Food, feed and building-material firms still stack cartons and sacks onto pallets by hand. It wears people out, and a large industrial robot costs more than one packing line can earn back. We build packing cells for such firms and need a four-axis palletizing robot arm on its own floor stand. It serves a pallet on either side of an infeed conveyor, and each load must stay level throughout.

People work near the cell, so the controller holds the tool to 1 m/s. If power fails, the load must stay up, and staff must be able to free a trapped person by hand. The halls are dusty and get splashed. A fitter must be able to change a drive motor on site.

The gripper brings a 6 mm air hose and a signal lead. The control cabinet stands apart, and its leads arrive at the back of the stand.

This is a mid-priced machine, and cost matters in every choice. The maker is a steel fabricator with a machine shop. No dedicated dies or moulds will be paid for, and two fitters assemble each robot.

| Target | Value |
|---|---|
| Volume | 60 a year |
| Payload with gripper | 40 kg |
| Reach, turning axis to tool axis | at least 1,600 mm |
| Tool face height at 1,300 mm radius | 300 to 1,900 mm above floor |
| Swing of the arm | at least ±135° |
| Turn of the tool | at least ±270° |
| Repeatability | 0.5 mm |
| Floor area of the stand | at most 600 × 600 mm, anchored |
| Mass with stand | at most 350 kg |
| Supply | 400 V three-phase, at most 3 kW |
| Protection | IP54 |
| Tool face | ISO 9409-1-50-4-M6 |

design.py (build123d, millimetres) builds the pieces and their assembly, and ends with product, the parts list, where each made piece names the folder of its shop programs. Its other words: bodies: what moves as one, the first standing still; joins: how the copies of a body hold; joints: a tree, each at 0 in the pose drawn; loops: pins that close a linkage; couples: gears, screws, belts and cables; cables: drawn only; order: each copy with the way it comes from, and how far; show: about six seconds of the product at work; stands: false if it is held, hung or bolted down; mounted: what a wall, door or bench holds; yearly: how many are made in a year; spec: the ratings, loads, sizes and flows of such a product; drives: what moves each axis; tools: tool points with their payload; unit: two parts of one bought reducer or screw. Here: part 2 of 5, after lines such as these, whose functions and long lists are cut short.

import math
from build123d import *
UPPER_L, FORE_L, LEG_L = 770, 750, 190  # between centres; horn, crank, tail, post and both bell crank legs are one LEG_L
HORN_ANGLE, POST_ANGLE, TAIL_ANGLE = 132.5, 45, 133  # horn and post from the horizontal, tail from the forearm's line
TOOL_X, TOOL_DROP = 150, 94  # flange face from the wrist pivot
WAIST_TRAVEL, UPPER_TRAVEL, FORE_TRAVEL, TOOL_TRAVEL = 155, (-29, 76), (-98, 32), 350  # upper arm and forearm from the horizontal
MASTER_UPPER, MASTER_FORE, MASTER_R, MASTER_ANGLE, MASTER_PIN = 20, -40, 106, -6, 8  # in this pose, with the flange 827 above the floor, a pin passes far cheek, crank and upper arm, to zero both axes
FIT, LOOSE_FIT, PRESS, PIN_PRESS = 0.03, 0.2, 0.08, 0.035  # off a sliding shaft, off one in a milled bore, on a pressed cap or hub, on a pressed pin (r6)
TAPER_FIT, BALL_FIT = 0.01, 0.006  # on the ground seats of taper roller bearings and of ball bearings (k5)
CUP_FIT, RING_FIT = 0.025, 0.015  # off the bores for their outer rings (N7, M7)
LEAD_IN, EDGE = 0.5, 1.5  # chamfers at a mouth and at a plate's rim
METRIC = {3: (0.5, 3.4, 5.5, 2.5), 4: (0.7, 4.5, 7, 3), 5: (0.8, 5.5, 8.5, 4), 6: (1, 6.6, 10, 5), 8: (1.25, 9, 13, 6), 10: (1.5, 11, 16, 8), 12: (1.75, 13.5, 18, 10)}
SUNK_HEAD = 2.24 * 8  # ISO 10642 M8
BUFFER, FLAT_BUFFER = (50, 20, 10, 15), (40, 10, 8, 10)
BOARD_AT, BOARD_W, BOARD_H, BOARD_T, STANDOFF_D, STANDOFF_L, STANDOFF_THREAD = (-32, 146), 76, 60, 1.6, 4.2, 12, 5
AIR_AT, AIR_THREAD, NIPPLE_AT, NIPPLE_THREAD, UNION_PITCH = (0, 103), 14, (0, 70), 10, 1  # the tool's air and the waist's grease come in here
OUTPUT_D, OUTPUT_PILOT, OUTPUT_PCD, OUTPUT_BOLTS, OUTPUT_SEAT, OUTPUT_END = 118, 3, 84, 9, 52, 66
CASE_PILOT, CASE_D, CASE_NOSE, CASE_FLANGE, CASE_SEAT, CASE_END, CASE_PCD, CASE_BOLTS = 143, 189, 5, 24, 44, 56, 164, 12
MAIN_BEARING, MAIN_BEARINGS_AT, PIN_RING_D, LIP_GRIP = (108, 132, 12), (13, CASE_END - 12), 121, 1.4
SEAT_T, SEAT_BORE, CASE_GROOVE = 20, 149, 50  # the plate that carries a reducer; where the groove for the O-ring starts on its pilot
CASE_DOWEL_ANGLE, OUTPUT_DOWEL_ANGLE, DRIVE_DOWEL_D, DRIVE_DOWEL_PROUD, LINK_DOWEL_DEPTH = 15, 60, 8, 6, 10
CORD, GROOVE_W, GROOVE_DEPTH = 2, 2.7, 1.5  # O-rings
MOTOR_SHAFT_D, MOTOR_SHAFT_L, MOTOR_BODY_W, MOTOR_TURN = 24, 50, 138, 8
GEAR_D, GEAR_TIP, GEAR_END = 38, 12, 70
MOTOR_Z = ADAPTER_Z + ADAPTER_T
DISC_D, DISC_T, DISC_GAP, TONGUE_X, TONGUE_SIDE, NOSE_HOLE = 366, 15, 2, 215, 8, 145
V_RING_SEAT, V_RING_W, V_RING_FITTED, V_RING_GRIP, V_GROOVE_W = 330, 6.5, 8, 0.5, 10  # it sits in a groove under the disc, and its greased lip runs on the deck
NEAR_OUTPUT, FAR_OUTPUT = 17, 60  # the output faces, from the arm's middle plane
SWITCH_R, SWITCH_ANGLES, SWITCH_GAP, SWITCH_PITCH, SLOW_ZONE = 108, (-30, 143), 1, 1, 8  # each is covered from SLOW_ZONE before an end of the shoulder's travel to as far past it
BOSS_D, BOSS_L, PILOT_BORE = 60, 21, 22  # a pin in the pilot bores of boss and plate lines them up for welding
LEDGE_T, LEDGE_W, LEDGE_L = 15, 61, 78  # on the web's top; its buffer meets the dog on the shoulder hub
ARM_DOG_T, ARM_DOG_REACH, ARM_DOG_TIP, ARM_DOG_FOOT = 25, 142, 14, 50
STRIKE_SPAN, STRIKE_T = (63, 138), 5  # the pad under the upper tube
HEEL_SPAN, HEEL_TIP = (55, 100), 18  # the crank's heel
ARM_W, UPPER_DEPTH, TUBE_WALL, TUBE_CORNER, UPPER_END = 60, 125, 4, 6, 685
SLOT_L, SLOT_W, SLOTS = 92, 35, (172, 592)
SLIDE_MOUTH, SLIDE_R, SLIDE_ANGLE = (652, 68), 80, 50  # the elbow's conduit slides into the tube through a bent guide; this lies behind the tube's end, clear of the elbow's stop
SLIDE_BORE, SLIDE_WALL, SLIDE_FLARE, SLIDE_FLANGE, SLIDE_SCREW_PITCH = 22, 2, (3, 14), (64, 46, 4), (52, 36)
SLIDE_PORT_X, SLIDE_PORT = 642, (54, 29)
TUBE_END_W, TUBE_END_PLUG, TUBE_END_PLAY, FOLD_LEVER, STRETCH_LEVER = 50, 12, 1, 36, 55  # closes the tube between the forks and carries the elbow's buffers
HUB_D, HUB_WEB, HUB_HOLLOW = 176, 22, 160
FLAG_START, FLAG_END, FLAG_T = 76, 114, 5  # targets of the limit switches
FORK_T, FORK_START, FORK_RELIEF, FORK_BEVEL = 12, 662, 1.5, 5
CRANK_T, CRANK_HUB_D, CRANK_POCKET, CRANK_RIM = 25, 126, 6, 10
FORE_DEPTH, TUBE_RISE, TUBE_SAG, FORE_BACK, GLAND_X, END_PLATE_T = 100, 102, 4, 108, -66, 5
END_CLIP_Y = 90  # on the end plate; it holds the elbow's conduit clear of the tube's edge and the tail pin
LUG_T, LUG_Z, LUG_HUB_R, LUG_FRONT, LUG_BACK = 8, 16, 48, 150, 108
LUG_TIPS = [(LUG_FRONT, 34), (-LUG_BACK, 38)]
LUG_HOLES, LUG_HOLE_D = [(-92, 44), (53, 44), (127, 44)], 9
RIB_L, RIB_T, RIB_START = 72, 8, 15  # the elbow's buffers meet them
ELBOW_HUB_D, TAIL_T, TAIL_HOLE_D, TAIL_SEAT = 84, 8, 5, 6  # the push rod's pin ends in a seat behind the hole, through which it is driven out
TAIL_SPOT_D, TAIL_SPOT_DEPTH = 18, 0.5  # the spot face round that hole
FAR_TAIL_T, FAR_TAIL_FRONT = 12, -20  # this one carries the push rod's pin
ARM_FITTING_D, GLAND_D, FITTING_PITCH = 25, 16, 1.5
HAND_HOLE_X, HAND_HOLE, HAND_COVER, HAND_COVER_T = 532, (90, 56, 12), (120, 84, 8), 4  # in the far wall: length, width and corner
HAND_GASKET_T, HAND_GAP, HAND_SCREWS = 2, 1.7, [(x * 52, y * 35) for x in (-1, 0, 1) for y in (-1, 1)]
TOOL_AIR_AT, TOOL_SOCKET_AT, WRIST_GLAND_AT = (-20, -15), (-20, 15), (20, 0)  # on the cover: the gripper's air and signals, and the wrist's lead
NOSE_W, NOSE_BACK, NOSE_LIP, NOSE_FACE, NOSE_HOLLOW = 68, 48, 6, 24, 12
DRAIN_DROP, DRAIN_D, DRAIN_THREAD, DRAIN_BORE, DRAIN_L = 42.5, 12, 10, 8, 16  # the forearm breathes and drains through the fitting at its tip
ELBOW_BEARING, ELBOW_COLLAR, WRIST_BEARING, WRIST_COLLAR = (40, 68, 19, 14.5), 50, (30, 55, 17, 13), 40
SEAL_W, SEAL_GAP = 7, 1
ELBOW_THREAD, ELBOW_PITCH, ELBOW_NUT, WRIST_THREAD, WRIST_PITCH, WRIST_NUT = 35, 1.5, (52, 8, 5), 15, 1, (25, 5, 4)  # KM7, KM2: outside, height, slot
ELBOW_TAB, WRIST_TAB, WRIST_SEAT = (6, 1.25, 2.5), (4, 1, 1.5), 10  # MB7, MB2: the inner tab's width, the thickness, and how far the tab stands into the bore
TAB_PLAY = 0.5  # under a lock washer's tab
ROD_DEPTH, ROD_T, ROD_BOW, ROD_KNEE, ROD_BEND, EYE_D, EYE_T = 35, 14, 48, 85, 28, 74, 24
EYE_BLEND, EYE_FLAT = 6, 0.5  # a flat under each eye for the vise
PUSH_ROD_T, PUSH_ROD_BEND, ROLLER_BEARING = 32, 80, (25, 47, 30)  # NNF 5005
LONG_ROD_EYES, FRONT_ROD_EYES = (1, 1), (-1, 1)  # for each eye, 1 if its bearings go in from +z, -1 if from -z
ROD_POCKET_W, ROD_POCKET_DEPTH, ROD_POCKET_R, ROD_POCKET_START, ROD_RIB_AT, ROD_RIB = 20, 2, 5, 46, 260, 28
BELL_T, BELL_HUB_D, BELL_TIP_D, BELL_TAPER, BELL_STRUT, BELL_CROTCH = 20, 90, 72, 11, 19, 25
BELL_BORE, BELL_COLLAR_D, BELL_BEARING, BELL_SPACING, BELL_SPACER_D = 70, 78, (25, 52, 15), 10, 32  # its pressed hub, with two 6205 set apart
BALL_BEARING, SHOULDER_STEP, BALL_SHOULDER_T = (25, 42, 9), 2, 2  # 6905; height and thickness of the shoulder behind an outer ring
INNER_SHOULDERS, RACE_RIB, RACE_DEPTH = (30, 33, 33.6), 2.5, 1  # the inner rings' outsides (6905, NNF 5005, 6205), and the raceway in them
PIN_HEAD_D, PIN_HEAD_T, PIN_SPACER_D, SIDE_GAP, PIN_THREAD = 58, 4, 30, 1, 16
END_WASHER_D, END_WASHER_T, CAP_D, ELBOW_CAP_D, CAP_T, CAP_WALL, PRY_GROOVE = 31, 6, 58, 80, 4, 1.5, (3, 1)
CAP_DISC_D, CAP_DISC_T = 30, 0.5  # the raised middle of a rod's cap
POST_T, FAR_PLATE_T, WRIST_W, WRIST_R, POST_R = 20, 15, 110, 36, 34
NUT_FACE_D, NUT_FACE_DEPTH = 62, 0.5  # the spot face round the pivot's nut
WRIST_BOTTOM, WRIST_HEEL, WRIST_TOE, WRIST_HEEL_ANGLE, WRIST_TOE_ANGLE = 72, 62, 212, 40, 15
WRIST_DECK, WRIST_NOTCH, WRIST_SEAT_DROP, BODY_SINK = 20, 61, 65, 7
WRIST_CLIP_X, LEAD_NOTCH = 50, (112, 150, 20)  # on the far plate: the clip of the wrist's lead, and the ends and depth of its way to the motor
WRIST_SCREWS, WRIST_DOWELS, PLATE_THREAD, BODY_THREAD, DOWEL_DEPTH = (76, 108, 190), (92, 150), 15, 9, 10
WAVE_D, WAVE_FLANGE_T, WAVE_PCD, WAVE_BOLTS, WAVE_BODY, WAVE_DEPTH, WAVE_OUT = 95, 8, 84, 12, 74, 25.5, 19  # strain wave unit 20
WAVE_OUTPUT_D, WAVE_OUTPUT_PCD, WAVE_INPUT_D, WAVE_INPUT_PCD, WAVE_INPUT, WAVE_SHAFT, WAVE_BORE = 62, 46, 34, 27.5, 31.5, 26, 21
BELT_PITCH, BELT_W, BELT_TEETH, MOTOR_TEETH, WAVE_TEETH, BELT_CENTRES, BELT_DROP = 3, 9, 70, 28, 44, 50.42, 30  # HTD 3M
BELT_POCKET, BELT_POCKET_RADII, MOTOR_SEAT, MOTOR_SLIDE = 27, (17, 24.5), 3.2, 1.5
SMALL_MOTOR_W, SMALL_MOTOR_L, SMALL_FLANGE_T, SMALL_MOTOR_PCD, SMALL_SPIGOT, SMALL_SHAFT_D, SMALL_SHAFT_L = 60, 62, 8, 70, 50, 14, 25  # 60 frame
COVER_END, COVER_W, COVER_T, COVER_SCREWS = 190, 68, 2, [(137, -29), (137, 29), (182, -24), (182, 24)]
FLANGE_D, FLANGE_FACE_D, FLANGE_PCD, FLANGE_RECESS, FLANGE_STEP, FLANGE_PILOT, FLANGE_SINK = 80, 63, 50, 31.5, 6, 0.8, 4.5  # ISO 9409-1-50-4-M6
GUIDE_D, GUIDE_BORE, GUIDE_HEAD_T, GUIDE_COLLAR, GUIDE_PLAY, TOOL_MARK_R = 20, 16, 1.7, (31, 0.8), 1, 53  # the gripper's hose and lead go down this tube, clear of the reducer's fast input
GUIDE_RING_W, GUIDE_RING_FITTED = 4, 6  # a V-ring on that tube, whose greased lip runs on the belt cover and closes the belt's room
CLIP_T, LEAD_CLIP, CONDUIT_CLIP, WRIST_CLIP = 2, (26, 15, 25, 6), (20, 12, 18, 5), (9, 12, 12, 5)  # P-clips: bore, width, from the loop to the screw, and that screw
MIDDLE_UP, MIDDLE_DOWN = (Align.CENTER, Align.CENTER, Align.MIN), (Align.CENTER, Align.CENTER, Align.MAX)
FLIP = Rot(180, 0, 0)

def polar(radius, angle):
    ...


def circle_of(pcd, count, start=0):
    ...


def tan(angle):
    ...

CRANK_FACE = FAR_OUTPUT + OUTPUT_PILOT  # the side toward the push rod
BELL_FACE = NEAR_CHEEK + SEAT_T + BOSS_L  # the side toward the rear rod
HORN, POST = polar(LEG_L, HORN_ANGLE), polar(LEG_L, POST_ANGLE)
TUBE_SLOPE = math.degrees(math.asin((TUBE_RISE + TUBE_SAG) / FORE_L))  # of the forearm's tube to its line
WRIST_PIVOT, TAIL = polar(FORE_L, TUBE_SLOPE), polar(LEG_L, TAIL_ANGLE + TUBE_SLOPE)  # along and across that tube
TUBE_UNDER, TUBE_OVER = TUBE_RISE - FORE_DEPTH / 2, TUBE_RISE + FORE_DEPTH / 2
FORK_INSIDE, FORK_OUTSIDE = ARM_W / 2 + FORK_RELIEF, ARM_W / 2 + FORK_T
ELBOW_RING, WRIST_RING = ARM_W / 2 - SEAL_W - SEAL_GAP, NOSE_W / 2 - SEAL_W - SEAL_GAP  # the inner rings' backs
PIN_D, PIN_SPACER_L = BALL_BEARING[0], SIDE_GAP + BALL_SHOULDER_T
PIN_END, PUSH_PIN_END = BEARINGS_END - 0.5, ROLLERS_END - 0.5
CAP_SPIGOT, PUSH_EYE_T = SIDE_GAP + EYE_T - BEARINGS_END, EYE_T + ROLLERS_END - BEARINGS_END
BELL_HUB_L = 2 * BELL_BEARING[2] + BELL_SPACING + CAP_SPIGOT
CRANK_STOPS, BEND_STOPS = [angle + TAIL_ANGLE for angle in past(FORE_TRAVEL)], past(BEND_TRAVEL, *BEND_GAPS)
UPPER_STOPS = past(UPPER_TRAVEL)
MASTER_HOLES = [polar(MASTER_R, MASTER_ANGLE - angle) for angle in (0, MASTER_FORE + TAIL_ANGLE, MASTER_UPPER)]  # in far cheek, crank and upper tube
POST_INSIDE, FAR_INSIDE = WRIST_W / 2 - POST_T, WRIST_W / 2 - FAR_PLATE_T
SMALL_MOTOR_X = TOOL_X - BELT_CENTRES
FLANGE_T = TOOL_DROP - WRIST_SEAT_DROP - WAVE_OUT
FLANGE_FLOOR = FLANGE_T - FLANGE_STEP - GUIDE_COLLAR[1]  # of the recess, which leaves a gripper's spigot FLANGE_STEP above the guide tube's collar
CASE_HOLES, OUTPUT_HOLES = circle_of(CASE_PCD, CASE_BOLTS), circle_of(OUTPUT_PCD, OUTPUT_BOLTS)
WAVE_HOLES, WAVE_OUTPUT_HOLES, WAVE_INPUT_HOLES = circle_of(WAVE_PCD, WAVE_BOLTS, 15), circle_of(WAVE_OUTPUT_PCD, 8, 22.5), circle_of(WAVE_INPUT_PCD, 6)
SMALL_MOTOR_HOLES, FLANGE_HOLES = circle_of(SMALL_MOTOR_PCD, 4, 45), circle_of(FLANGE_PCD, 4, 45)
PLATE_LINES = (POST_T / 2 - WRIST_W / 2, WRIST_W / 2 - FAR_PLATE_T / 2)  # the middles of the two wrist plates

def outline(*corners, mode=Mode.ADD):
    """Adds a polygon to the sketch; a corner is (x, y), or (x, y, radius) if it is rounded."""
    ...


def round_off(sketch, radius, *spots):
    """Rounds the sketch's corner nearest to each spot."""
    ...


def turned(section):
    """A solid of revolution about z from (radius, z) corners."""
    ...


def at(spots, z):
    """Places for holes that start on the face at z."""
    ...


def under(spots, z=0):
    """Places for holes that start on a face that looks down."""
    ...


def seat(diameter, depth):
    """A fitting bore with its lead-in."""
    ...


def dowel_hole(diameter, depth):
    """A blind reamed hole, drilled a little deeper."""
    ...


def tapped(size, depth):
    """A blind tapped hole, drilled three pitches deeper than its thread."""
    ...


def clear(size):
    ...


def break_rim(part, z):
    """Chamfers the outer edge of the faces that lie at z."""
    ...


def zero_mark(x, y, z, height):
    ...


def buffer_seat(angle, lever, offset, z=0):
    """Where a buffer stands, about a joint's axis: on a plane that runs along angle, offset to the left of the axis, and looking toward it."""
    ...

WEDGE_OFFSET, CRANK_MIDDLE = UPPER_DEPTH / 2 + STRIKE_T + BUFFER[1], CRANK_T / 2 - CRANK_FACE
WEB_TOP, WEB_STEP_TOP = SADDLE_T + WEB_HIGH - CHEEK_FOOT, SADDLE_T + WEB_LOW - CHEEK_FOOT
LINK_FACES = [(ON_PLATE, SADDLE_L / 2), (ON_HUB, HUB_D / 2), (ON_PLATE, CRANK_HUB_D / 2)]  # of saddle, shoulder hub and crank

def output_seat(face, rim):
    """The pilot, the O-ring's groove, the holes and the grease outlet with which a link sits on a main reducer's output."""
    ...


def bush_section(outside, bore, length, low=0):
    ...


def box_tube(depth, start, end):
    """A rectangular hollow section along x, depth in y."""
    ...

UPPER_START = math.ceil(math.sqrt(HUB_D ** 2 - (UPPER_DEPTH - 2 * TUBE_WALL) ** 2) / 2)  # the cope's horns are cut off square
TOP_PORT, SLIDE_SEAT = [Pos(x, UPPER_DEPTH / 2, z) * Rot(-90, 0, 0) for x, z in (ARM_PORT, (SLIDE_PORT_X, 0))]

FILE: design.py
SLIDE_SCREWS = [(x * SLIDE_SCREW_PITCH[0] / 2, y * SLIDE_SCREW_PITCH[1] / 2) for x in (-1, 1) for y in (-1, 1)]
SLIDE_CENTRE = Pos(*SLIDE_MOUTH) * Pos(*polar(SLIDE_R, 90 + SLIDE_ANGLE))
SLIDE_ENDS = [SLIDE_CENTRE * Rot(0, 0, angle) * Pos(0, -SLIDE_R) * Rot(0, 90, 0) for angle in (0, SLIDE_ANGLE)]  # in the tube and outside it; z runs toward the forearm


def make_upper_tube():
    with BuildPart() as tube:
        add(box_tube(UPPER_DEPTH, UPPER_START, UPPER_END))
        with BuildSketch():
            Circle(HUB_D / 2)
            with Locations(*[(x, 0) for x in SLOTS]):
                SlotOverall(SLOT_L, SLOT_W)
        extrude(amount=ARM_W, both=True, mode=Mode.SUBTRACT)
        with Locations(TOP_PORT):
            Hole(ARM_FITTING_D / 2, TUBE_WALL + 1)
        with BuildSketch(Plane(SLIDE_SEAT)):
            SlotOverall(*SLIDE_PORT)
            with Locations(*SLIDE_SCREWS):
                Circle(4 / 2)
        extrude(amount=-TUBE_WALL, mode=Mode.SUBTRACT)
        with under(MASTER_HOLES[2:], -ARM_W / 2):
            seat(MASTER_PIN, TUBE_WALL + 1)
    return tube.part


def make_conduit_guide():
    """A flanged bend with a flared mouth, drawn about the shoulder axis; it turns the sliding conduit along the tube."""
    bore, rim, (flare, mouth) = SLIDE_BORE / 2, SLIDE_BORE / 2 + SLIDE_WALL, SLIDE_FLARE
    with BuildPart() as guide:
        with BuildSketch(Plane(SLIDE_SEAT)):
            RectangleRounded(*SLIDE_FLANGE[:2], 5)
            with Locations(*SLIDE_SCREWS):
                Circle(clear(4) / 2, mode=Mode.SUBTRACT)
        extrude(amount=SLIDE_FLANGE[2])
        for radius, mode in ((rim, Mode.ADD), (bore, Mode.SUBTRACT)):
            with BuildSketch(Plane(SLIDE_ENDS[0])):
                Circle(radius)
            revolve(axis=Axis(SLIDE_CENTRE.position, (0, 0, 1)), revolution_arc=SLIDE_ANGLE, mode=mode)
            with Locations(SLIDE_ENDS[1]):
                Cone(radius, radius + flare, mouth, align=MIDDLE_UP, mode=mode)
    return guide.part


def shoulder_hub_section():
    """As turned; the seat for the reducer's output is milled in the welded arm."""
    rim, face, floor, c = HUB_D / 2, ARM_W / 2, NEAR_OUTPUT + OUTPUT_PILOT, LEAD_IN
    return [(0, NEAR_OUTPUT - HUB_WEB), (HUB_HOLLOW / 2, NEAR_OUTPUT - HUB_WEB), (HUB_HOLLOW / 2, c - face), (HUB_HOLLOW / 2 + c, -face), (rim - c, -face), (rim, c - face), (rim, face - c), (rim - c, face),
            (NOSE_HOLE / 2 + c, face), (NOSE_HOLE / 2, face - c), (NOSE_HOLE / 2, floor), (0, floor)]


def make_shoulder_hub():
    with BuildPart() as hub:
        add(turned(shoulder_hub_section()))
        output_seat(*LINK_FACES[1])
    return hub.part


def make_shoulder_dog():
    """About the shoulder axis, its face along x; that face lies level on the ledge's buffer when the arm is right back."""
    face = -WEB_TOP - LEDGE_T - BUFFER[1]
    with BuildPart() as dog:
        with BuildSketch():
            outline((0, face), polar(HUB_D / 2, -ARM_DOG_FOOT), (ARM_DOG_REACH, face - ARM_DOG_TIP, 6), (ARM_DOG_REACH, face, 3))
            Circle(HUB_D / 2, mode=Mode.SUBTRACT)
        extrude(amount=ARM_DOG_T)
    return dog.part


def make_strike_pad():
    """It spreads the push of the low buffer and the low block to the tube's side walls."""
    with BuildPart() as pad:
        with BuildSketch():
            RectangleRounded(STRIKE_SPAN[1] - STRIKE_SPAN[0], ARM_W - 2 * TUBE_CORNER, 3)
        extrude(amount=STRIKE_T)
    return pad.part


FLAG_ANGLES = [switch - limit for switch, limit in zip(SWITCH_ANGLES, UPPER_TRAVEL)]


def make_switch_flag():
    """A sector that stands proud of the arm's side, so that a limit switch senses nothing else."""
    with BuildPart() as flag:
        with BuildSketch():
            outline(*[(*polar(radius, side * SLOW_ZONE), 2) for radius, side in ((FLAG_START, -1), (FLAG_END, -1), (FLAG_END, 1), (FLAG_START, 1))])
        extrude(amount=FLAG_T)
    return flag.part


def fork_plate(bore):
    """About the elbow axis, inner face up; it is relieved where the forearm swings."""
    with BuildPart() as plate:
        with BuildSketch():
            Circle(UPPER_DEPTH / 2)
            Rectangle(UPPER_L - FORK_START, UPPER_DEPTH, align=(Align.MAX, Align.CENTER))
        extrude(amount=FORK_T)
        chamfer(plate.edges().group_by(Axis.X)[0].sort_by(Axis.Z)[0], FORK_BEVEL)
        with Locations((UPPER_END - UPPER_L, 0, FORK_T)):
            Box(UPPER_L, UPPER_L, FORK_RELIEF, align=(Align.MIN, Align.CENTER, Align.MAX), mode=Mode.SUBTRACT)
        with at([(0, 0)], FORK_T - FORK_RELIEF):
            seat(bore, FORK_T)
        with under([(0, 0)]):
            seat(bore, 1)
    return plate.part


def make_near_fork():
    return fork_plate(ELBOW_BEARING[0])


def make_far_fork():
    return fork_plate(ELBOW_COLLAR)


def lever_face(hub, head, length):
    """Two circles on x and the tangents between them."""
    with BuildSketch(mode=Mode.PRIVATE) as shape:
        slant = 90 - math.degrees(math.asin((hub - head) / length))
        (x0, y0), (x1, y1) = polar(hub, slant), polar(head, slant)
        with BuildLine():
            ThreePointArc((x0, y0), (-hub, 0), (x0, -y0))
            Line((x0, -y0), (length + x1, -y1))
            ThreePointArc((length + x1, -y1), (length + head, 0), (length + x1, y1))
            Line((length + x1, y1), (x0, y0))
        make_face()
    return shape.sketch


def make_drive_crank():
    """Its heel meets the front wedge's flat buffer when the forearm hangs, its flank the rear wedge's buffer when the forearm is up."""
    (root, tip), face, heel = HEEL_SPAN, FLAT_BUFFER[1] - WEDGE_OFFSET, Rot(0, 0, UPPER_STOPS[0] - CRANK_STOPS[0])
    with BuildSketch() as spur:
        outline((0, 0), (0, 3 - CRANK_HUB_D / 2), (root, face, 20), (tip, face, 4), (tip, face + HEEL_TIP, 8), (root + 10, CRANK_HUB_D / 4))
    with BuildPart() as crank:
        with BuildSketch() as shape:
            add(lever_face(CRANK_HUB_D / 2, EYE_D / 2, LEG_L))
            add(heel * spur.sketch)
            round_off(shape, 20, (45, -57), (-52, -36))
        extrude(amount=CRANK_T)
        break_rim(crank, CRANK_T)
        with BuildSketch(Plane.XY.offset(CRANK_T)) as pocket:
            add(lever_face(CRANK_HUB_D / 2 - CRANK_RIM, EYE_D / 2 - CRANK_RIM, LEG_L))
            Circle(CRANK_HUB_D / 2, mode=Mode.SUBTRACT)
            with Locations((LEG_L, 0)):
                Circle(EYE_D / 2, mode=Mode.SUBTRACT)
            fillet(pocket.vertices(), 6)
        extrude(amount=-CRANK_POCKET, mode=Mode.SUBTRACT)
        output_seat(*LINK_FACES[2])
        with at([(LEG_L, 0)], CRANK_T):
            seat(PIN_D, CRANK_T)
        with under(MASTER_HOLES[1:2]):
            seat(MASTER_PIN, CRANK_T)
    return crank.part


# Forearm: tube, two lugs on a hub, tail plates and nose, welded; drawn about the elbow with the tube along x


HAND_SEAT = Pos(HAND_HOLE_X, 0, -ARM_W / 2) * FLIP
HAND_PORTS = [(TOOL_AIR_AT, AIR_THREAD), (TOOL_SOCKET_AT, GLAND_D), (WRIST_GLAND_AT, GLAND_D)]


def make_fore_tube():
    with BuildPart() as tube:
        add(box_tube(FORE_DEPTH, -FORE_BACK, WRIST_PIVOT[0] - NOSE_BACK))
        with Locations(Pos(GLAND_X, FORE_DEPTH / 2, 0) * Rot(-90, 0, 0)):
            Hole(ARM_FITTING_D / 2, TUBE_WALL + 1)
        with BuildSketch(Plane(HAND_SEAT)):
            RectangleRounded(*HAND_HOLE)
            with Locations(*HAND_SCREWS):
                Circle(4 / 2)
        extrude(amount=-TUBE_WALL, mode=Mode.SUBTRACT)
    return tube.part


def make_hand_cover():
    """It carries every fitting that is connected from inside the forearm, and comes off on the slack of the leads."""
    with BuildPart() as cover:
        with BuildSketch():
            RectangleRounded(*HAND_COVER)
            with Locations(*HAND_SCREWS):
                Circle(clear(4) / 2, mode=Mode.SUBTRACT)
        extrude(amount=HAND_COVER_T)
        for spot, diameter in HAND_PORTS:
            with at([spot], HAND_COVER_T):
                Hole(diameter / 2)
    return cover.part


def make_hand_gasket():
    with BuildPart() as gasket:
        with BuildSketch():
            RectangleRounded(*HAND_COVER)
            RectangleRounded(*HAND_HOLE, mode=Mode.SUBTRACT)
            with Locations(*HAND_SCREWS):
                Circle(clear(4) / 2, mode=Mode.SUBTRACT)
        extrude(amount=HAND_GASKET_T)
    return gasket.part


END_CLIP_SCREW = (END_CLIP_Y - TUBE_RISE, CONDUIT_CLIP[2])


def make_fore_end():
    with BuildPart() as plate:
        with BuildSketch():
            RectangleRounded(FORE_DEPTH - 2 * TUBE_WALL - 0.2, ARM_W - 2 * TUBE_WALL - 0.2, TUBE_CORNER - TUBE_WALL)
        extrude(amount=END_PLATE_T)
        with at([END_CLIP_SCREW], END_PLATE_T):
            Hole(CONDUIT_CLIP[3] / 2)
    return plate.part


def lug_flank(tip, side):
    """The direction in which a lug's flank faces; it runs from the tip to touch the round at the hub."""
    return math.degrees(math.atan2(tip[1], tip[0])) + side * math.degrees(math.acos(LUG_HUB_R / math.hypot(*tip)))


LUG_FLANKS = [lug_flank(tip, side) for tip, side in zip(LUG_TIPS, (-1, 1))]


def make_elbow_lug():
    front, back = [polar(LUG_HUB_R, angle) for angle in LUG_FLANKS]
    with BuildPart() as lug:
        with BuildSketch():
            with BuildLine():
                Polyline(front, LUG_TIPS[0], (LUG_FRONT, TUBE_UNDER), (-LUG_BACK, TUBE_UNDER), LUG_TIPS[1], back)
                ThreePointArc(back, (0, -LUG_HUB_R), front)
            make_face()
            Circle(ELBOW_HUB_D / 2 + 0.1, mode=Mode.SUBTRACT)
        extrude(amount=LUG_T)
        with at(LUG_HOLES, LUG_T):
            Hole(LUG_HOLE_D / 2)
    return lug.part


def make_lug_rib():
    with BuildPart() as rib:
        Box(RIB_L, 2 * LUG_Z, RIB_T, align=MIDDLE_UP)
    return rib.part


# About the elbow axis, in the upper arm: the ways that the lugs' flanks face at the folded and the stretched stop, and the buffers' seats
END_FACES, END_OFFSET = [flank - TUBE_SLOPE - bend for flank, bend in zip(LUG_FLANKS, BEND_STOPS[::-1])], LUG_HUB_R + FLAT_BUFFER[1]
END_SEATS = [buffer_seat(END_FACES[0] + 90, FOLD_LEVER, -END_OFFSET), buffer_seat(END_FACES[1] - 90, STRETCH_LEVER, END_OFFSET)]


def make_tube_end():
    """A plug in the upper tube with a nose of two faces; the lugs land on its edges if a buffer is squeezed flat."""
    mouth, half, plug = UPPER_END - UPPER_L, UPPER_DEPTH / 2, UPPER_DEPTH / 2 - TUBE_WALL - TUBE_END_PLAY
    with BuildPart() as end:
        with BuildSketch():
            outline((mouth - TUBE_END_PLUG, -plug), (mouth, -plug), (mouth, -half), (0, -half), (0, plug), (mouth - TUBE_END_PLUG, plug))
            for face in END_FACES:
                with Locations(Rot(0, 0, face) * Pos(END_OFFSET, 0)):
                    Rectangle(UPPER_DEPTH, 2 * UPPER_DEPTH, align=(Align.MAX, Align.CENTER), mode=Mode.SUBTRACT)
        extrude(amount=TUBE_END_W / 2, both=True)
        with Locations(*END_SEATS):
            tapped(FLAT_BUFFER[2], FLAT_BUFFER[3] + 2)
    return end.part


def taper_bore(bearing, ring, half):
    """From the middle outward: the shoulder between two taper roller bearings, a seat and its lead-in."""
    seat_r, shoulder = (bearing[1] - CUP_FIT) / 2, ring - bearing[2]
    return [(bearing[1] / 2 - 3, shoulder), (seat_r, shoulder), (seat_r, half - LEAD_IN), (seat_r + LEAD_IN, half)]


def elbow_hub_section():
    half = [*taper_bore(ELBOW_BEARING, ELBOW_RING, ARM_W / 2), (ELBOW_HUB_D / 2 - LEAD_IN, ARM_W / 2), (ELBOW_HUB_D / 2, ARM_W / 2 - LEAD_IN)]
    return half + [(r, -z) for r, z in reversed(half)]


def make_elbow_hub():
    return turned(elbow_hub_section())


def tail_plate(thickness, hole, top_front, bottom_front):
    with BuildPart() as plate:
        with BuildSketch():
            outline((top_front, TUBE_OVER - 2), (-118, TUBE_OVER, 10), (-180, 136, 4), (-186, 84, 4), (-135, 69, 10), (bottom_front, 68))
        extrude(amount=thickness)
        with at([TAIL], thickness):
            Hole(hole / 2)
    return plate.part


def make_near_tail():
    with BuildPart() as plate:
        add(tail_plate(TAIL_T, TAIL_HOLE_D, -88, -100))
        with under([TAIL]):
            Hole(PIN_D / 2, TAIL_SEAT)
        with at([TAIL], TAIL_T):
            Hole(TAIL_SPOT_D / 2, TAIL_SPOT_DEPTH)
    return plate.part


def make_far_tail():
    return tail_plate(FAR_TAIL_T, PIN_D, FAR_TAIL_FRONT, FAR_TAIL_FRONT)


DRAIN_PORT = Pos(NOSE_FACE, -DRAIN_DROP) * Rot(0, 90, 0)


def make_fore_nose():
    """About the wrist pivot. The drain passes under the bearings."""
    top, bottom = FORE_DEPTH / 2 - TUBE_SAG, -FORE_DEPTH / 2 - TUBE_SAG
    bore = taper_bore(WRIST_BEARING, WRIST_RING, NOSE_W / 2)
    with BuildPart() as nose:
        with BuildSketch():
            outline((-NOSE_BACK, top), (-NOSE_BACK, bottom), (10, bottom), (NOSE_FACE, bottom + 2), (NOSE_FACE, -28, 10), (38, -14, 10), (38, 24, 10), (NOSE_FACE, top, 16))
        extrude(amount=NOSE_W / 2, both=True)
        add(turned([(0, NOSE_W / 2), *reversed(bore), *[(r, -z) for r, z in bore], (0, -NOSE_W / 2)]), mode=Mode.SUBTRACT)
        with BuildSketch(Plane.YZ.offset(-NOSE_BACK)):  # leaves a lip to weld to
            with Locations((-TUBE_SAG, 0)):
                RectangleRounded(FORE_DEPTH - 2 * NOSE_LIP, ARM_W - 2 * TUBE_WALL, 8)
        extrude(amount=NOSE_HOLLOW, mode=Mode.SUBTRACT)
        with Locations(DRAIN_PORT):
            Hole(DRAIN_D / 2, DRAIN_THREAD)
            Hole((DRAIN_D - FITTING_PITCH) / 2, DRAIN_THREAD + 4)
            Hole(DRAIN_BORE / 2, NOSE_FACE + NOSE_BACK)
    return nose.part


# Rods and bell crank


def rod_band(length, bend, width, start, end, corner=0):
    """The corners of a strip along a rod's bowed centre line, from start to end measured along x."""
    slant = math.degrees(math.atan2(ROD_BOW, ROD_KNEE))
    stations = [start, *[x for x in (ROD_KNEE, length - ROD_KNEE) if start < x < end], end]
    sides = []
    for side in (1, -1):
        points = []
        for x in stations:
            inward, way = min(x, length - x), 1 if x < length / 2 else -1
            knee = inward == ROD_KNEE
            lean = slant / 2 if knee else slant * (inward < ROD_KNEE)
            dx, dy = polar(side * width / 2 / (math.cos(math.radians(lean)) if knee else 1), 90 + way * lean)
            radius = bend + side * width / 2 if knee else corner
            points.append((x + dx, ROD_BOW * min(inward / ROD_KNEE, 1) + dy, *[radius] * bool(radius)))
        sides += points[::side]
    return sides


def rod(length, open_sides, web=ROD_T, eye_t=EYE_T, bearing=BALL_BEARING, bend=ROD_BEND):
    eyes = [(0, 0), (length, 0)]
    ribs = [ROD_RIB_AT, length - ROD_RIB_AT]
    spans = zip([ROD_POCKET_START, *[x + ROD_RIB / 2 for x in ribs]], [*[x - ROD_RIB / 2 for x in ribs], length - ROD_POCKET_START])
    with BuildPart() as bar:
        with at(eyes, 0):
            Cylinder(EYE_D / 2, eye_t)
        chamfer(bar.edges().filter_by(GeomType.CIRCLE), EDGE)
        with BuildSketch() as shape:
            outline(*rod_band(length, bend, ROD_DEPTH, 0, length))
            with Locations(*eyes):
                Circle(EYE_D / 2)
            fillet([v for v in shape.vertices() if abs(v.Y) > 0.01 and abs(math.hypot(min(v.X, length - v.X), v.Y) - EYE_D / 2) < 0.01], EYE_BLEND)
        extrude(amount=web / 2, both=True)
        split(bisect_by=Plane.ZX.offset(EYE_FLAT - EYE_D / 2))
        with BuildSketch(*[Plane.XY.offset(z) for z in (web / 2, ROD_POCKET_DEPTH - web / 2)]):
            for start, end in spans:
                outline(*rod_band(length, bend, ROD_POCKET_W, start, end, ROD_POCKET_R))
        extrude(amount=-ROD_POCKET_DEPTH, mode=Mode.SUBTRACT)
        for eye, side in zip(eyes, open_sides):
            with (at if side > 0 else under)([eye], side * eye_t / 2):
                seat(bearing[1] - RING_FIT, eye_t - BALL_SHOULDER_T)
                Hole(bearing[1] / 2 - SHOULDER_STEP, eye_t)
    return bar.part


def make_long_rod():
    return rod(UPPER_L, LONG_ROD_EYES)


def make_push_rod():
    """At the elbow's greatest bend it carries 4 kN with 40 kg at rest and 22 kN at the drive's peak: 215 MPa inside its knees and 250 at the eyes' blends. It begins to yield at 30 kN, its bearings at 54."""
    return rod(UPPER_L, LONG_ROD_EYES, PUSH_ROD_T, PUSH_EYE_T, ROLLER_BEARING, PUSH_ROD_BEND)


def make_front_rod():
    return rod(FORE_L, FRONT_ROD_EYES)

def make_bell_crank():
    """Its outer face is up."""
    flank = BELL_HUB_D / 2 / math.cos(math.radians(BELL_TAPER))
    slot = flank - BELL_STRUT / math.cos(math.radians(BELL_TAPER))
    touch, tip = polar(BELL_HUB_D / 2, 90 - BELL_TAPER), (LEG_L, flank - LEG_L * tan(BELL_TAPER))
    with BuildSketch() as leg:
        outline((0, 0), (touch[0], -touch[1]), (tip[0], -tip[1]), tip, touch)
        with Locations((LEG_L, 0)):
            Circle(BELL_TIP_D / 2)
        round_off(leg, 5, *[(LEG_L - BELL_TIP_D / 2, y) for y in (-16, 16)])
    with BuildSketch() as window:
        outline((0, slot), (0, -slot), (slot / tan(BELL_TAPER) + 14, 0))
        Circle(BELL_HUB_D / 2 + 4, mode=Mode.SUBTRACT)
        fillet(window.vertices(), 1.5)
    legs = [Rot(0, 0, angle) for angle in (POST_ANGLE, HORN_ANGLE)]
    with BuildPart() as bell:
        with BuildSketch() as shape:
            Circle(BELL_HUB_D / 2)
            with Locations(*legs):
                add(leg.sketch)
                add(window.sketch, mode=Mode.SUBTRACT)
            round_off(shape, BELL_CROTCH, polar(1.2 * flank, (POST_ANGLE + HORN_ANGLE) / 2))
        extrude(amount=BELL_T)
        break_rim(bell, BELL_T)
        with under([(0, 0)]):
            seat(BELL_BORE, BELL_T)
        with at([POST], BELL_T):
            seat(PIN_D, BELL_T)
        with under([HORN]):
            seat(PIN_D, BELL_T)
    return bell.part


def bell_hub_section():
    """A bearing goes in from each end, up to the shoulder between them; pressing the hub in closes its outer seat as tight as the inner."""
    inner, outer, shoulder, body, collar, c = (BELL_BEARING[1] - RING_FIT) / 2, BELL_BEARING[1] / 2, BELL_BEARING[1] / 2 - SHOULDER_STEP, (BELL_BORE + PRESS) / 2, BELL_COLLAR_D / 2, LEAD_IN
    low, high, top = BELL_BEARING[2], BELL_BEARING[2] + BELL_SPACING, BELL_HUB_L
    return [(inner + c, 0), (collar - c, 0), (collar, c), (collar, top - BELL_T), (body, top - BELL_T), (body, top - 1), (body - c, top),
            (outer + c, top), (outer, top - c), (outer, high), (shoulder, high), (shoulder, low), (inner, low), (inner, c)]


def make_bell_hub():
    return turned(bell_hub_section())


# Pins, shafts and caps; a pin's z = 0 is the face of the link that holds it

HEADED_PINS = {"Rod pin": (BELL_T, PIN_END), "Horn pin": (SEAT_T + BOSS_L, PIN_END), "Crank pin": (CRANK_T, PUSH_PIN_END)}  # the grip and the journal's end
TAIL_GRIP, TAIL_REACH = FAR_TAIL_T + BOSS_L, CRANK_FACE + ARM_W / 2 + TAIL_SEAT - 0.5


def pin_section(grip, end):
    head, shank, journal = PIN_HEAD_D / 2, (PIN_D + PIN_PRESS) / 2, (PIN_D + BALL_FIT) / 2
    return [(0, -grip - PIN_HEAD_T), (head - 1, -grip - PIN_HEAD_T), (head, 1 - grip - PIN_HEAD_T), (head, -grip), (shank, -grip), (shank, 0), (journal, 0), (journal, end - 1), (journal - 1, end), (0, end)]


def tail_pin_section():
    """It is pressed in from outside, through boss and far tail, up to its collar; its tip slides into the near tail, so that both plates carry it."""
    tip, shank, collar, journal = (PIN_D - FIT) / 2, (PIN_D + PIN_PRESS) / 2, PIN_SPACER_D / 2, (PIN_D + BALL_FIT) / 2
    return [(0, -TAIL_REACH), (tip - 1, -TAIL_REACH), (tip, 1 - TAIL_REACH), (tip, -TAIL_GRIP), (shank, -TAIL_GRIP), (shank, 0), (collar, 0), (collar, PIN_SPACER_L), (journal, PIN_SPACER_L),
            (journal, PUSH_PIN_END - 1), (journal - 1, PUSH_PIN_END), (0, PUSH_PIN_END)]


def pin(section):
    with BuildPart() as stud:
        add(turned(section))
        with Locations((0, 0, section[-1][1])):
            tapped(8, PIN_THREAD)
    return stud.part


def make_rod_pin():
    return pin(pin_section(*HEADED_PINS["Rod pin"]))


def make_horn_pin():
    return pin(pin_section(*HEADED_PINS["Horn pin"]))


def make_crank_pin():
    return pin(pin_section(*HEADED_PINS["Crank pin"]))


def make_tail_pin():
    return pin(tail_pin_section())


SPACERS = {"Pin spacer": (PIN_SPACER_D, PIN_D + 0.1, PIN_SPACER_L), "Elbow spacer": (ELBOW_COLLAR, ELBOW_BEARING[0] + 0.1, FORK_INSIDE - ELBOW_RING), "Wrist spacer": (WRIST_COLLAR, WRIST_BEARING[0] + 0.1, POST_INSIDE - WRIST_RING),
           "Bell spacer": (BELL_SPACER_D, PIN_D + 0.1, BELL_SPACING)}


def make_pin_spacer():
    return turned(bush_section(*SPACERS["Pin spacer"]))


def make_elbow_spacer():
    return turned(bush_section(*SPACERS["Elbow spacer"]))


def make_wrist_spacer():
    return turned(bush_section(*SPACERS["Wrist spacer"]))


def make_bell_spacer():
    return turned(bush_section(*SPACERS["Bell spacer"]))


def end_washer_section():
    rim, bore = END_WASHER_D / 2, clear(8) / 2
    return [(bore, 0), (rim, 0), (rim, END_WASHER_T - LEAD_IN), (rim - LEAD_IN, END_WASHER_T), (SUNK_HEAD / 2, END_WASHER_T), (bore, END_WASHER_T - SUNK_HEAD / 2 + bore)]


def make_end_washer():
    return turned(end_washer_section())


CAP_SIZES = {"Rod cap": (CAP_D, BALL_BEARING, CAP_DISC_T), "Push cap": (CAP_D, ROLLER_BEARING, CAP_DISC_T), "Elbow cap": (ELBOW_CAP_D, BELL_BEARING, 0)}


def cap_section(diameter, bearing, disc):
    """The spigot is pressed into the bearings' bore and holds their outer rings; a screwdriver goes under the rim to take it off."""
    spigot, hollow, heel = (bearing[1] - RING_FIT + PRESS) / 2, bearing[1] / 2 - SHOULDER_STEP, diameter / 2 - PRY_GROOVE[0]
    middle = [(CAP_DISC_D / 2 + disc, CAP_T), (CAP_DISC_D / 2, CAP_T + disc)] * bool(disc)
    return [(0, CAP_T - CAP_WALL), (hollow, CAP_T - CAP_WALL), (hollow, -CAP_SPIGOT), (spigot - 0.3, -CAP_SPIGOT), (spigot, 0.8 - CAP_SPIGOT), (spigot, 0), (heel, 0), (heel, PRY_GROOVE[1]), (diameter / 2, PRY_GROOVE[1]),
            (diameter / 2, CAP_T - EDGE), (diameter / 2 - EDGE, CAP_T), *middle, (0, CAP_T + disc)]


def make_rod_cap():
    return turned(cap_section(*CAP_SIZES["Rod cap"]))


def make_push_cap():
    return turned(cap_section(*CAP_SIZES["Push cap"]))


def make_elbow_cap():
    return turned(cap_section(*CAP_SIZES["Elbow cap"]))


def stepped(start, *steps):
    """A shaft's section from (diameter, end) steps that get thinner; each has a chamfer at its end."""
    section = [(0, start), (steps[0][0] / 2 - 1, start), (steps[0][0] / 2, start + 1)]
    for (diameter, end), after in zip(steps, [*[d for d, _ in steps[1:]], 0]):
        section += [(diameter / 2, end - 1), (diameter / 2 - 1, end), (after / 2, end)]
    return section


BELL_PIVOT, BELL_START, NUT_FACE = BELL_FACE - EYE_T - SIDE_GAP, BELL_FACE - BELL_HUB_L, WRIST_W / 2 - NUT_FACE_DEPTH
ELBOW_THREAD_SPAN = (FORK_OUTSIDE - 4, FORK_OUTSIDE + ELBOW_TAB[1] + ELBOW_NUT[1] + 3)
WRIST_THREAD_SPAN = (POST_INSIDE + WRIST_SEAT - 1, NUT_FACE + WRIST_TAB[1] + WRIST_NUT[1] + 1.5)


def elbow_shaft_section():
    return stepped(-FORK_OUTSIDE, (ELBOW_COLLAR + TAPER_FIT, -ELBOW_RING), (ELBOW_BEARING[0] + TAPER_FIT, ELBOW_THREAD_SPAN[0]), (ELBOW_THREAD, ELBOW_THREAD_SPAN[1]), (BELL_SPACER_D, BELL_START), (PIN_D + BALL_FIT, BELL_PIVOT + PIN_END))


def wrist_shaft_section():
    """The post plate locates it; its collar slides in the far plate."""
    return stepped(-WRIST_W / 2, (WRIST_COLLAR - FIT, -WRIST_RING), (WRIST_BEARING[0] + TAPER_FIT, WRIST_THREAD_SPAN[0]), (WRIST_THREAD, WRIST_THREAD_SPAN[1]))


def tab_groove(thread, start, end, tab):
    with BuildSketch(Plane.YZ.offset(thread / 2 - tab[2] - TAB_PLAY), mode=Mode.PRIVATE) as groove:
        with Locations((0, (start + end) / 2)):
            SlotCenterToCenter(end - start, tab[0], rotation=90)
    extrude(groove.sketch, amount=thread / 2, mode=Mode.SUBTRACT)


def make_elbow_shaft():
    with BuildPart() as shaft:
        add(turned(elbow_shaft_section()))
        with at([(0, 0)], BELL_PIVOT + PIN_END):
            tapped(8, PIN_THREAD)
        tab_groove(ELBOW_THREAD, FORK_OUTSIDE, BELL_START, ELBOW_TAB)
    return shaft.part


def make_wrist_shaft():
    with BuildPart() as shaft:
        add(turned(wrist_shaft_section()))
        tab_groove(WRIST_THREAD, NUT_FACE, WRIST_THREAD_SPAN[1], WRIST_TAB)
    return shaft.part


# Wrist: a body that holds the tool drive, screwed and dowelled under two plates

PLATE_TOE = WRIST_TOE - (WRIST_BOTTOM - WRIST_R) * tan(WRIST_TOE_ANGLE)


def toe_at(y):
    return WRIST_TOE - (WRIST_BOTTOM + y) * tan(WRIST_TOE_ANGLE)


def plate_foot(thickness):
    """Tapped and dowel holes in a wrist plate's lower edge."""
    with Locations(*[Pos(x, -WRIST_R, thickness / 2) * Rot(90, 0, 0) for x in WRIST_SCREWS]):
        tapped(6, PLATE_THREAD)
    with Locations(*[Pos(x, -WRIST_R, thickness / 2) * Rot(90, 0, 0) for x in WRIST_DOWELS]):
        seat(6, DOWEL_DEPTH + 1)


def make_post_plate():
    """Inner face down."""
    with BuildPart() as plate:
        with BuildSketch() as shape:
            Circle(WRIST_R)
            with Locations(POST):
                Circle(POST_R)
            outline((0, -WRIST_R), (PLATE_TOE, -WRIST_R), (toe_at(POST[1]), POST[1]), (POST[0] - POST_R + 2, POST[1]), (120, WRIST_R, 8), (0, WRIST_R))
            round_off(shape, 6, (toe_at(114), 114), (105, 118))
        extrude(amount=POST_T)
        break_rim(plate, POST_T)
        with under([(0, 0)]):
            seat(WRIST_BEARING[0], WRIST_SEAT)
            Hole(WRIST_THREAD / 2 + 0.25)
        with at([(0, 0)], POST_T):
            Hole(NUT_FACE_D / 2, NUT_FACE_DEPTH)
        with under([POST]):
            seat(PIN_D, POST_T)
        plate_foot(POST_T)
    return plate.part


WRIST_CLIP_SCREW = (WRIST_CLIP_X, WRIST_CLIP[2])


def make_far_plate():
    """Outer face down."""
    start, end, depth = LEAD_NOTCH
    with BuildPart() as plate:
        with BuildSketch():
            Circle(WRIST_R)
            outline((0, -WRIST_R), (PLATE_TOE, -WRIST_R), (toe_at(WRIST_R), WRIST_R, 8), (end, WRIST_R, 5), (end, WRIST_R - depth, 10), (start, WRIST_R - depth, 10), (start, WRIST_R, 5), (0, WRIST_R))
        extrude(amount=FAR_PLATE_T)
        break_rim(plate, 0)
        with under([(0, 0)]):
            seat(WRIST_COLLAR, FAR_PLATE_T)
        with under([WRIST_CLIP_SCREW]):
            Hole(WRIST_CLIP[3] / 2)
        plate_foot(FAR_PLATE_T)
    return plate.part


BODY_SCREWS = [(x, y) for y in PLATE_LINES for x in WRIST_SCREWS]
BODY_DOWELS = [(x, y) for y in PLATE_LINES for x in WRIST_DOWELS]
BODY_WAVE_HOLES = [(TOOL_X + x, y) for x, y in WAVE_HOLES]
BODY_MOTOR_HOLES = [(SMALL_MOTOR_X + x, y) for x, y in SMALL_MOTOR_HOLES]
BODY_H = WRIST_BOTTOM - WRIST_DECK


def wrist_notch():
    """Room for the forearm's nose."""
    with BuildSketch(mode=Mode.PRIVATE) as notch:
        outline((0, -POST_INSIDE, 9), (WRIST_NOTCH, -POST_INSIDE, 9), (WRIST_NOTCH, FAR_INSIDE, 9), (0, FAR_INSIDE, 9))
    return notch.sketch


def make_wrist_body():
    """Upright, about the wrist pivot."""
    heel = WRIST_HEEL - BODY_H * tan(WRIST_HEEL_ANGLE)
    with BuildPart() as body:
        with BuildSketch(Plane.XZ):
            outline((WRIST_HEEL, -WRIST_BOTTOM), (WRIST_TOE, -WRIST_BOTTOM), (toe_at(-WRIST_DECK), -WRIST_DECK), (heel, -WRIST_DECK))
        extrude(amount=WRIST_W / 2, both=True)
        with BuildSketch(Plane.XY.offset(-WRIST_R)):  # ledges for the plates
            for inner, outer in ((-POST_INSIDE, -WRIST_W), (FAR_INSIDE, WRIST_W)):
                outline((0, inner), (WRIST_TOE, inner), (WRIST_TOE, outer), (0, outer))
        extrude(amount=WRIST_R, mode=Mode.SUBTRACT)
        extrude(wrist_notch(), amount=-WRIST_BOTTOM, mode=Mode.SUBTRACT)
        extrude(Pos(SMALL_MOTOR_X, 0, -WRIST_DECK) * lever_face(*BELT_POCKET_RADII, BELT_CENTRES), amount=-BELT_POCKET, mode=Mode.SUBTRACT)
        with BuildSketch(Plane.XY.offset(-WRIST_DECK)):  # the motor slides in this seat to tighten the belt
            with Locations((SMALL_MOTOR_X, 0)):
                SlotCenterToCenter(MOTOR_SLIDE, SMALL_SPIGOT)
        extrude(amount=-MOTOR_SEAT, mode=Mode.SUBTRACT)
        with under([(TOOL_X, 0)], -WRIST_BOTTOM):
            Hole(WAVE_D / 2 + 0.5, WRIST_BOTTOM - WRIST_SEAT_DROP)
        with under([(TOOL_X, 0)], -WRIST_SEAT_DROP):
            seat(WAVE_BODY, WAVE_DEPTH + 1)
        with under(BODY_WAVE_HOLES, -WRIST_SEAT_DROP):
            tapped(3, BODY_THREAD)
        with under(BODY_SCREWS, -WRIST_BOTTOM):
            CounterBoreHole(clear(6) / 2, 5.5, BODY_SINK)
        with at(BODY_DOWELS, -WRIST_R):
            dowel_hole(6, DOWEL_DEPTH)
        with at(BODY_MOTOR_HOLES + COVER_SCREWS, -WRIST_DECK):
            tapped(4, BODY_THREAD)
        zero_mark(TOOL_X + TOOL_MARK_R, 0, -WRIST_BOTTOM, 1)
    return body.part


def make_belt_cover():
    """It slides up to the motor's flange, wherever the belt's tension has put that, and is bedded on liquid gasket."""
    start = SMALL_MOTOR_X + SMALL_MOTOR_W / 2
    with BuildPart() as cover:
        with BuildSketch():
            with Locations(((start + COVER_END) / 2, 0)):
                RectangleRounded(COVER_END - start, COVER_W, 4)
            with Locations(*COVER_SCREWS):
                SlotCenterToCenter(MOTOR_SLIDE, clear(4), mode=Mode.SUBTRACT)
            with Locations((TOOL_X, 0)):
                SlotCenterToCenter(MOTOR_SLIDE, GUIDE_D + GUIDE_PLAY, mode=Mode.SUBTRACT)
        extrude(amount=COVER_T)
    return cover.part


def tool_flange_section():
    """z = 0 lies on the reducer's output, the tool's face is up."""
    rim, face, recess, step, pilot = FLANGE_D / 2, FLANGE_FACE_D / 2, FLANGE_RECESS / 2, FLANGE_T - FLANGE_STEP, (WAVE_OUTPUT_D + FIT) / 2
    return [(WAVE_SHAFT / 2 + 1, 0), (pilot, 0), (pilot, 0.3 - FLANGE_PILOT), (pilot + 0.3, -FLANGE_PILOT), (rim, -FLANGE_PILOT), (rim, step - 1), (rim - 1, step), (face, step), (face, FLANGE_T - LEAD_IN), (face - LEAD_IN, FLANGE_T),
            (recess + LEAD_IN, FLANGE_T), (recess, FLANGE_T - LEAD_IN), (recess, FLANGE_FLOOR), (WAVE_SHAFT / 2 + 1, FLANGE_FLOOR)]


def make_tool_flange():
    with BuildPart() as flange:
        add(turned(tool_flange_section()))
        with at(WAVE_OUTPUT_HOLES, FLANGE_T):
            CounterBoreHole(clear(4) / 2, 4, FLANGE_SINK)
        with at(FLANGE_HOLES, FLANGE_T):
            Hole(6 / 2)
        with at([(FLANGE_PCD / 2, 0)], FLANGE_T):
            seat(6, FLANGE_T)
        zero_mark(FLANGE_D / 2, 0, -FLANGE_PILOT, FLANGE_T)
    return flange.part


def guide_tube_section():
    """z as in the flange, in whose bore its head is pressed up to a collar; it ends above its V-ring on the belt cover."""
    collar, head, outside, bore, c = GUIDE_COLLAR[0] / 2, WAVE_SHAFT / 2 + 1 + PRESS / 4, GUIDE_D / 2, GUIDE_BORE / 2, LEAD_IN
    floor, end = FLANGE_FLOOR, WRIST_DECK - COVER_T - GUIDE_RING_FITTED - 2 * LEAD_IN - WRIST_SEAT_DROP - WAVE_OUT
    neck, top = floor - GUIDE_HEAD_T, floor + GUIDE_COLLAR[1]
    return [(bore + c, end), (outside - c, end), (outside, end + c), (outside, neck), (head - 0.3, neck), (head, neck + 0.3), (head, floor), (collar, floor), (collar, top), (bore + c, top), (bore, top - c), (bore, end + c)]


def make_guide_tube():
    return turned(guide_tube_section())


# Bought: screws, pins, nuts and rings


def hexagon(across, z, height, mode=Mode.ADD):
    with BuildSketch(Plane.XY.offset(z), mode=Mode.PRIVATE) as flats:
        RegularPolygon(across / 2, 6, major_radius=False)
    extrude(flats.sketch, amount=height, mode=mode)


def screw_body(size, length, head, key, top, socket):
    tip = min(0.12 * size, 0.6)
    with BuildPart() as screw:
        add(turned([(0, -length), (size / 2 - tip, -length), (size / 2, tip - length), *head, (0, top)]))
        hexagon(key, top, -socket, Mode.SUBTRACT)
    return screw.part


def make_cap_screw(size, length):
    _, _, head, key = METRIC[size]
    return screw_body(size, length, [(size / 2, 0), (head / 2, 0), (head / 2, 0.9 * size), (head / 2 - 0.09 * size, size)], key, size, 0.55 * size)


def make_button_screw(size, length):
    return screw_body(size, length, [(size / 2, 0), (0.95 * size, 0), (0.95 * size, 0.08 * size), (0.86 * size, 0.22 * size), (0.38 * size, 0.55 * size)], 0.6 * size, 0.55 * size, 0.35 * size)


def make_sunk_screw(length):
    return screw_body(8, length, [(4, 4 - SUNK_HEAD / 2), (SUNK_HEAD / 2, 0)], 5, 0, 3)


def make_set_screw(size, length):
    return screw_body(size, length, [(size / 2, 0)], size / 2, 0, size / 2)


def make_dowel(diameter, length):
    r, c = diameter / 2, diameter / 10
    return turned([(0, 0), (r - c, 0), (r, c), (r, length - c), (r - c, length), (0, length)])


def tube(outside, bore, length):
    return turned([(bore / 2, 0), (outside / 2, 0), (outside / 2, length), (bore / 2, length)])


def make_standoff():
    floor = STANDOFF_L - STANDOFF_THREAD
    return turned([(0, 0), (STANDOFF_D / 2, 0), (STANDOFF_D / 2, STANDOFF_L), (3 / 2, STANDOFF_L), (3 / 2, floor), (0, floor)])


def make_o_ring(bore, cord=CORD):
    with BuildPart() as ring:
        Torus((bore + cord) / 2, cord / 2)
    return ring.part


def make_lock_nut(thread, across, height):
    with BuildPart() as nut:
        hexagon(across, 0, height)
        Cylinder(thread / 2, height, align=MIDDLE_UP, mode=Mode.SUBTRACT)
    return nut.part


def make_shaft_nut(thread, nut):
    outside, height, slot = nut
    with BuildPart() as ring:
        add(turned([(thread / 2, 0), (outside / 2 - 2, 0), (outside / 2, 1.2), (outside / 2, height), (thread / 2, height)]))
        with PolarLocations(outside / 2, 4):
            Box(4, slot, height, align=MIDDLE_UP, mode=Mode.SUBTRACT)
    return ring.part


def make_tab_washer(thread, nut, tab):
    outside, _, slot = nut
    with BuildPart() as washer:
        with BuildSketch():
            Circle(outside / 2 - 2)
            with PolarLocations(outside / 2 - 1, 2 * round(outside / 8) + 3):
                Rectangle(6, slot - 1)
            Circle(thread / 2 + 0.05, mode=Mode.SUBTRACT)
            with Locations((thread / 2, 0)):
                Rectangle(2 * tab[2], tab[0] - 0.2)
        extrude(amount=tab[1])
    return washer.part


def make_buffer(diameter, height, thread, stud):
    r = diameter / 2
    return turned([(0, -stud), (thread / 2, -stud), (thread / 2, 0), (r, 0), (r, height - 2), (r - 2, height), (0, height)])


# Bought: bearings and seals


def make_sealed_inner(bearing, shoulder):
    """With a raceway between its shoulders."""
    bore, rim, width = bearing[0] / 2, shoulder / 2, bearing[2]
    return turned([(bore, 0), (rim, 0), (rim, RACE_RIB), (rim - RACE_DEPTH, RACE_RIB), (rim - RACE_DEPTH, width - RACE_RIB), (rim, width - RACE_RIB), (rim, width), (bore, width)])


def make_sealed_outer(bearing, shoulder):
    """With its balls or rollers and both seals, which lie a little below the faces."""
    seals, land, rim, width = shoulder / 2 + 0.05, bearing[1] / 2 - SHOULDER_STEP - 0.5, bearing[1] / 2, bearing[2]
    half = [(seals - RACE_DEPTH, RACE_RIB + 0.02), (seals, RACE_RIB + 0.02), (seals, 0.3), (land, 0.3), (land, 0), (rim, 0)]
    return turned([*half, *[(r, width - z) for r, z in half[::-1]]])


def make_taper_outer(bearing, rollers):
    (_, outside, _, width), (_, _, angle, _, apex, _) = bearing, rollers
    return turned([(0.06 - apex * tan(angle), 0), (outside / 2 - 1, 0), (outside / 2, 1), (outside / 2, width), (0.06 + (width - apex) * tan(angle), width)])


def make_taper_inner(bearing, rollers):
    (bore, _, width, _), (roller, count, angle, lean, apex, reach) = bearing, rollers
    long, low, high = 0.68 * width, 0.13 * width, 0.81 * width
    small, large = [(z - apex) * tan(2 * lean - angle) + 0.15 for z in (low, high)]
    with BuildPart() as ring:
        add(turned([(bore / 2, 0), (small + roller / 8, 0), (small + roller / 8, low), (small, low), (large, high), (large + roller / 3, high), (large + roller / 3, width), (bore / 2 + 1, width), (bore / 2, width - 1)]))
        with Locations(*[Rot(0, 0, 360 * k / count) * Pos(0, 0, apex) * Rot(0, lean, 0) * Pos(0, 0, reach) for k in range(count)]):
            Cone((reach - long / 2) * tan(angle - lean), (reach + long / 2) * tan(angle - lean), long)
    return ring.part


def make_lip_seal(shaft, outside):
    """The air side lies on z = 0."""
    r, room = shaft / 2, (outside - shaft) / 2
    case = [(0.93, 0), (1, 0.1), (1, 0.9), (0.93, 1), (0.76, 1), (0.72, 0.95), (0.72, 0.28)]
    lip = [(0.3, 0.28), (0.25, 0.42), (0.3, 0.56), (0.41, 0.66), (0.3, 0.76), (0.36, 0.88), (0.23, 0.95), (0, 0.72), (0.2, 0.28), (0.22, 0)]
    return turned([*[(r + a * room, b * SEAL_W) for a, b in case], *[(r + a * SEAL_W, b * SEAL_W) for a, b in lip]])


def make_v_ring(shaft=V_RING_SEAT, width=V_RING_W, fitted=V_RING_FITTED):
    """As fitted, its back on z = 0; it is stretched onto its seat, and its lip is pressed back by about a fifth of its free height."""
    r, tip = shaft / 2 - V_RING_GRIP, fitted + V_RING_GRIP
    return turned([(r + x, z) for x, z in ((0, 0), (width, 0), (width, fitted - 4.6), (1.6, fitted - 3), (width, tip - 0.8), (width - 0.3, tip), (0, fitted - 2))])


# Bought: the cycloidal reducer, size 80, with its output bolted through from the motor's side


def make_reducer_case():
    pilot, bore, (first, second) = CASE_PILOT / 2 - FIT / 2, MAIN_BEARING[1] / 2, MAIN_BEARINGS_AT
    with BuildPart() as case:
        add(turned([(bore, CASE_NOSE), (pilot, CASE_NOSE), (pilot, CASE_FLANGE), (CASE_D / 2 - 1, CASE_FLANGE), (CASE_D / 2, CASE_FLANGE + 1), (CASE_D / 2, CASE_SEAT), (pilot, CASE_SEAT),
                    (pilot, CASE_GROOVE), (pilot - GROOVE_DEPTH, CASE_GROOVE), (pilot - GROOVE_DEPTH, CASE_GROOVE + GROOVE_W), (pilot, CASE_GROOVE + GROOVE_W), (pilot, CASE_END - 1), (pilot - 1, CASE_END),
                    (bore, CASE_END), (bore, second), (PIN_RING_D / 2, second), (PIN_RING_D / 2, first + MAIN_BEARING[2]), (bore, first + MAIN_BEARING[2])]))
        with at(CASE_HOLES, CASE_SEAT):
            Hole(8 / 2)
        with at([polar(CASE_PCD / 2, CASE_DOWEL_ANGLE)], CASE_SEAT):
            seat(DRIVE_DOWEL_D + FIT, DRIVE_DOWEL_PROUD + 2)
    return case.part


def make_reducer_output():
    """The carrier with its eccentrics and two cycloid discs."""
    rim, journal, disc, centre = OUTPUT_D / 2 - FIT / 2, MAIN_BEARING[0] / 2 - 0.05, PIN_RING_D / 2 - 0.3, GEAR_D / 2 + 0.5
    front, back = MAIN_BEARINGS_AT[0] + MAIN_BEARING[2] + 0.5, MAIN_BEARINGS_AT[1] - 0.5
    discs = [(r, z) for low, high in ((front, (front + back) / 2 - 0.5), ((front + back) / 2 + 0.5, back)) for r, z in ((journal, low), (disc, low), (disc, high), (journal, high))]
    with BuildPart() as carrier:
        add(turned([(centre, 0), (rim - LEAD_IN, 0), (rim, LEAD_IN), (rim, MAIN_BEARINGS_AT[0] - 0.1), (journal, MAIN_BEARINGS_AT[0] - 0.1), *discs, (journal, CASE_END + 0.1), (rim, CASE_END + 0.1), (rim, OUTPUT_END), (centre, OUTPUT_END)]))
        with at(OUTPUT_HOLES, OUTPUT_END):
            CounterBoreHole(clear(12) / 2, 10, OUTPUT_END - OUTPUT_SEAT)
        with under([polar(OUTPUT_PCD / 2, OUTPUT_DOWEL_ANGLE)]):
            seat(DRIVE_DOWEL_D + FIT, DRIVE_DOWEL_PROUD + 2)
    return carrier.part


def make_reducer_bearing():
    bore, outside, width = MAIN_BEARING
    with BuildPart() as bearing:
        add(tube(outside, outside - 7, width))
        add(tube(bore + 7, bore, width))
        with at(circle_of((bore + outside) / 2, 24), width / 2):
            Sphere(4)
    return bearing.part


def key_way(width, radius, z, length, mode):
    with Locations((0, 0, z)):
        Box(radius, width, length, align=(Align.MIN, Align.CENTER, Align.MIN), mode=mode)


SHAFT_TIP = MOTOR_Z - MOTOR_SHAFT_L
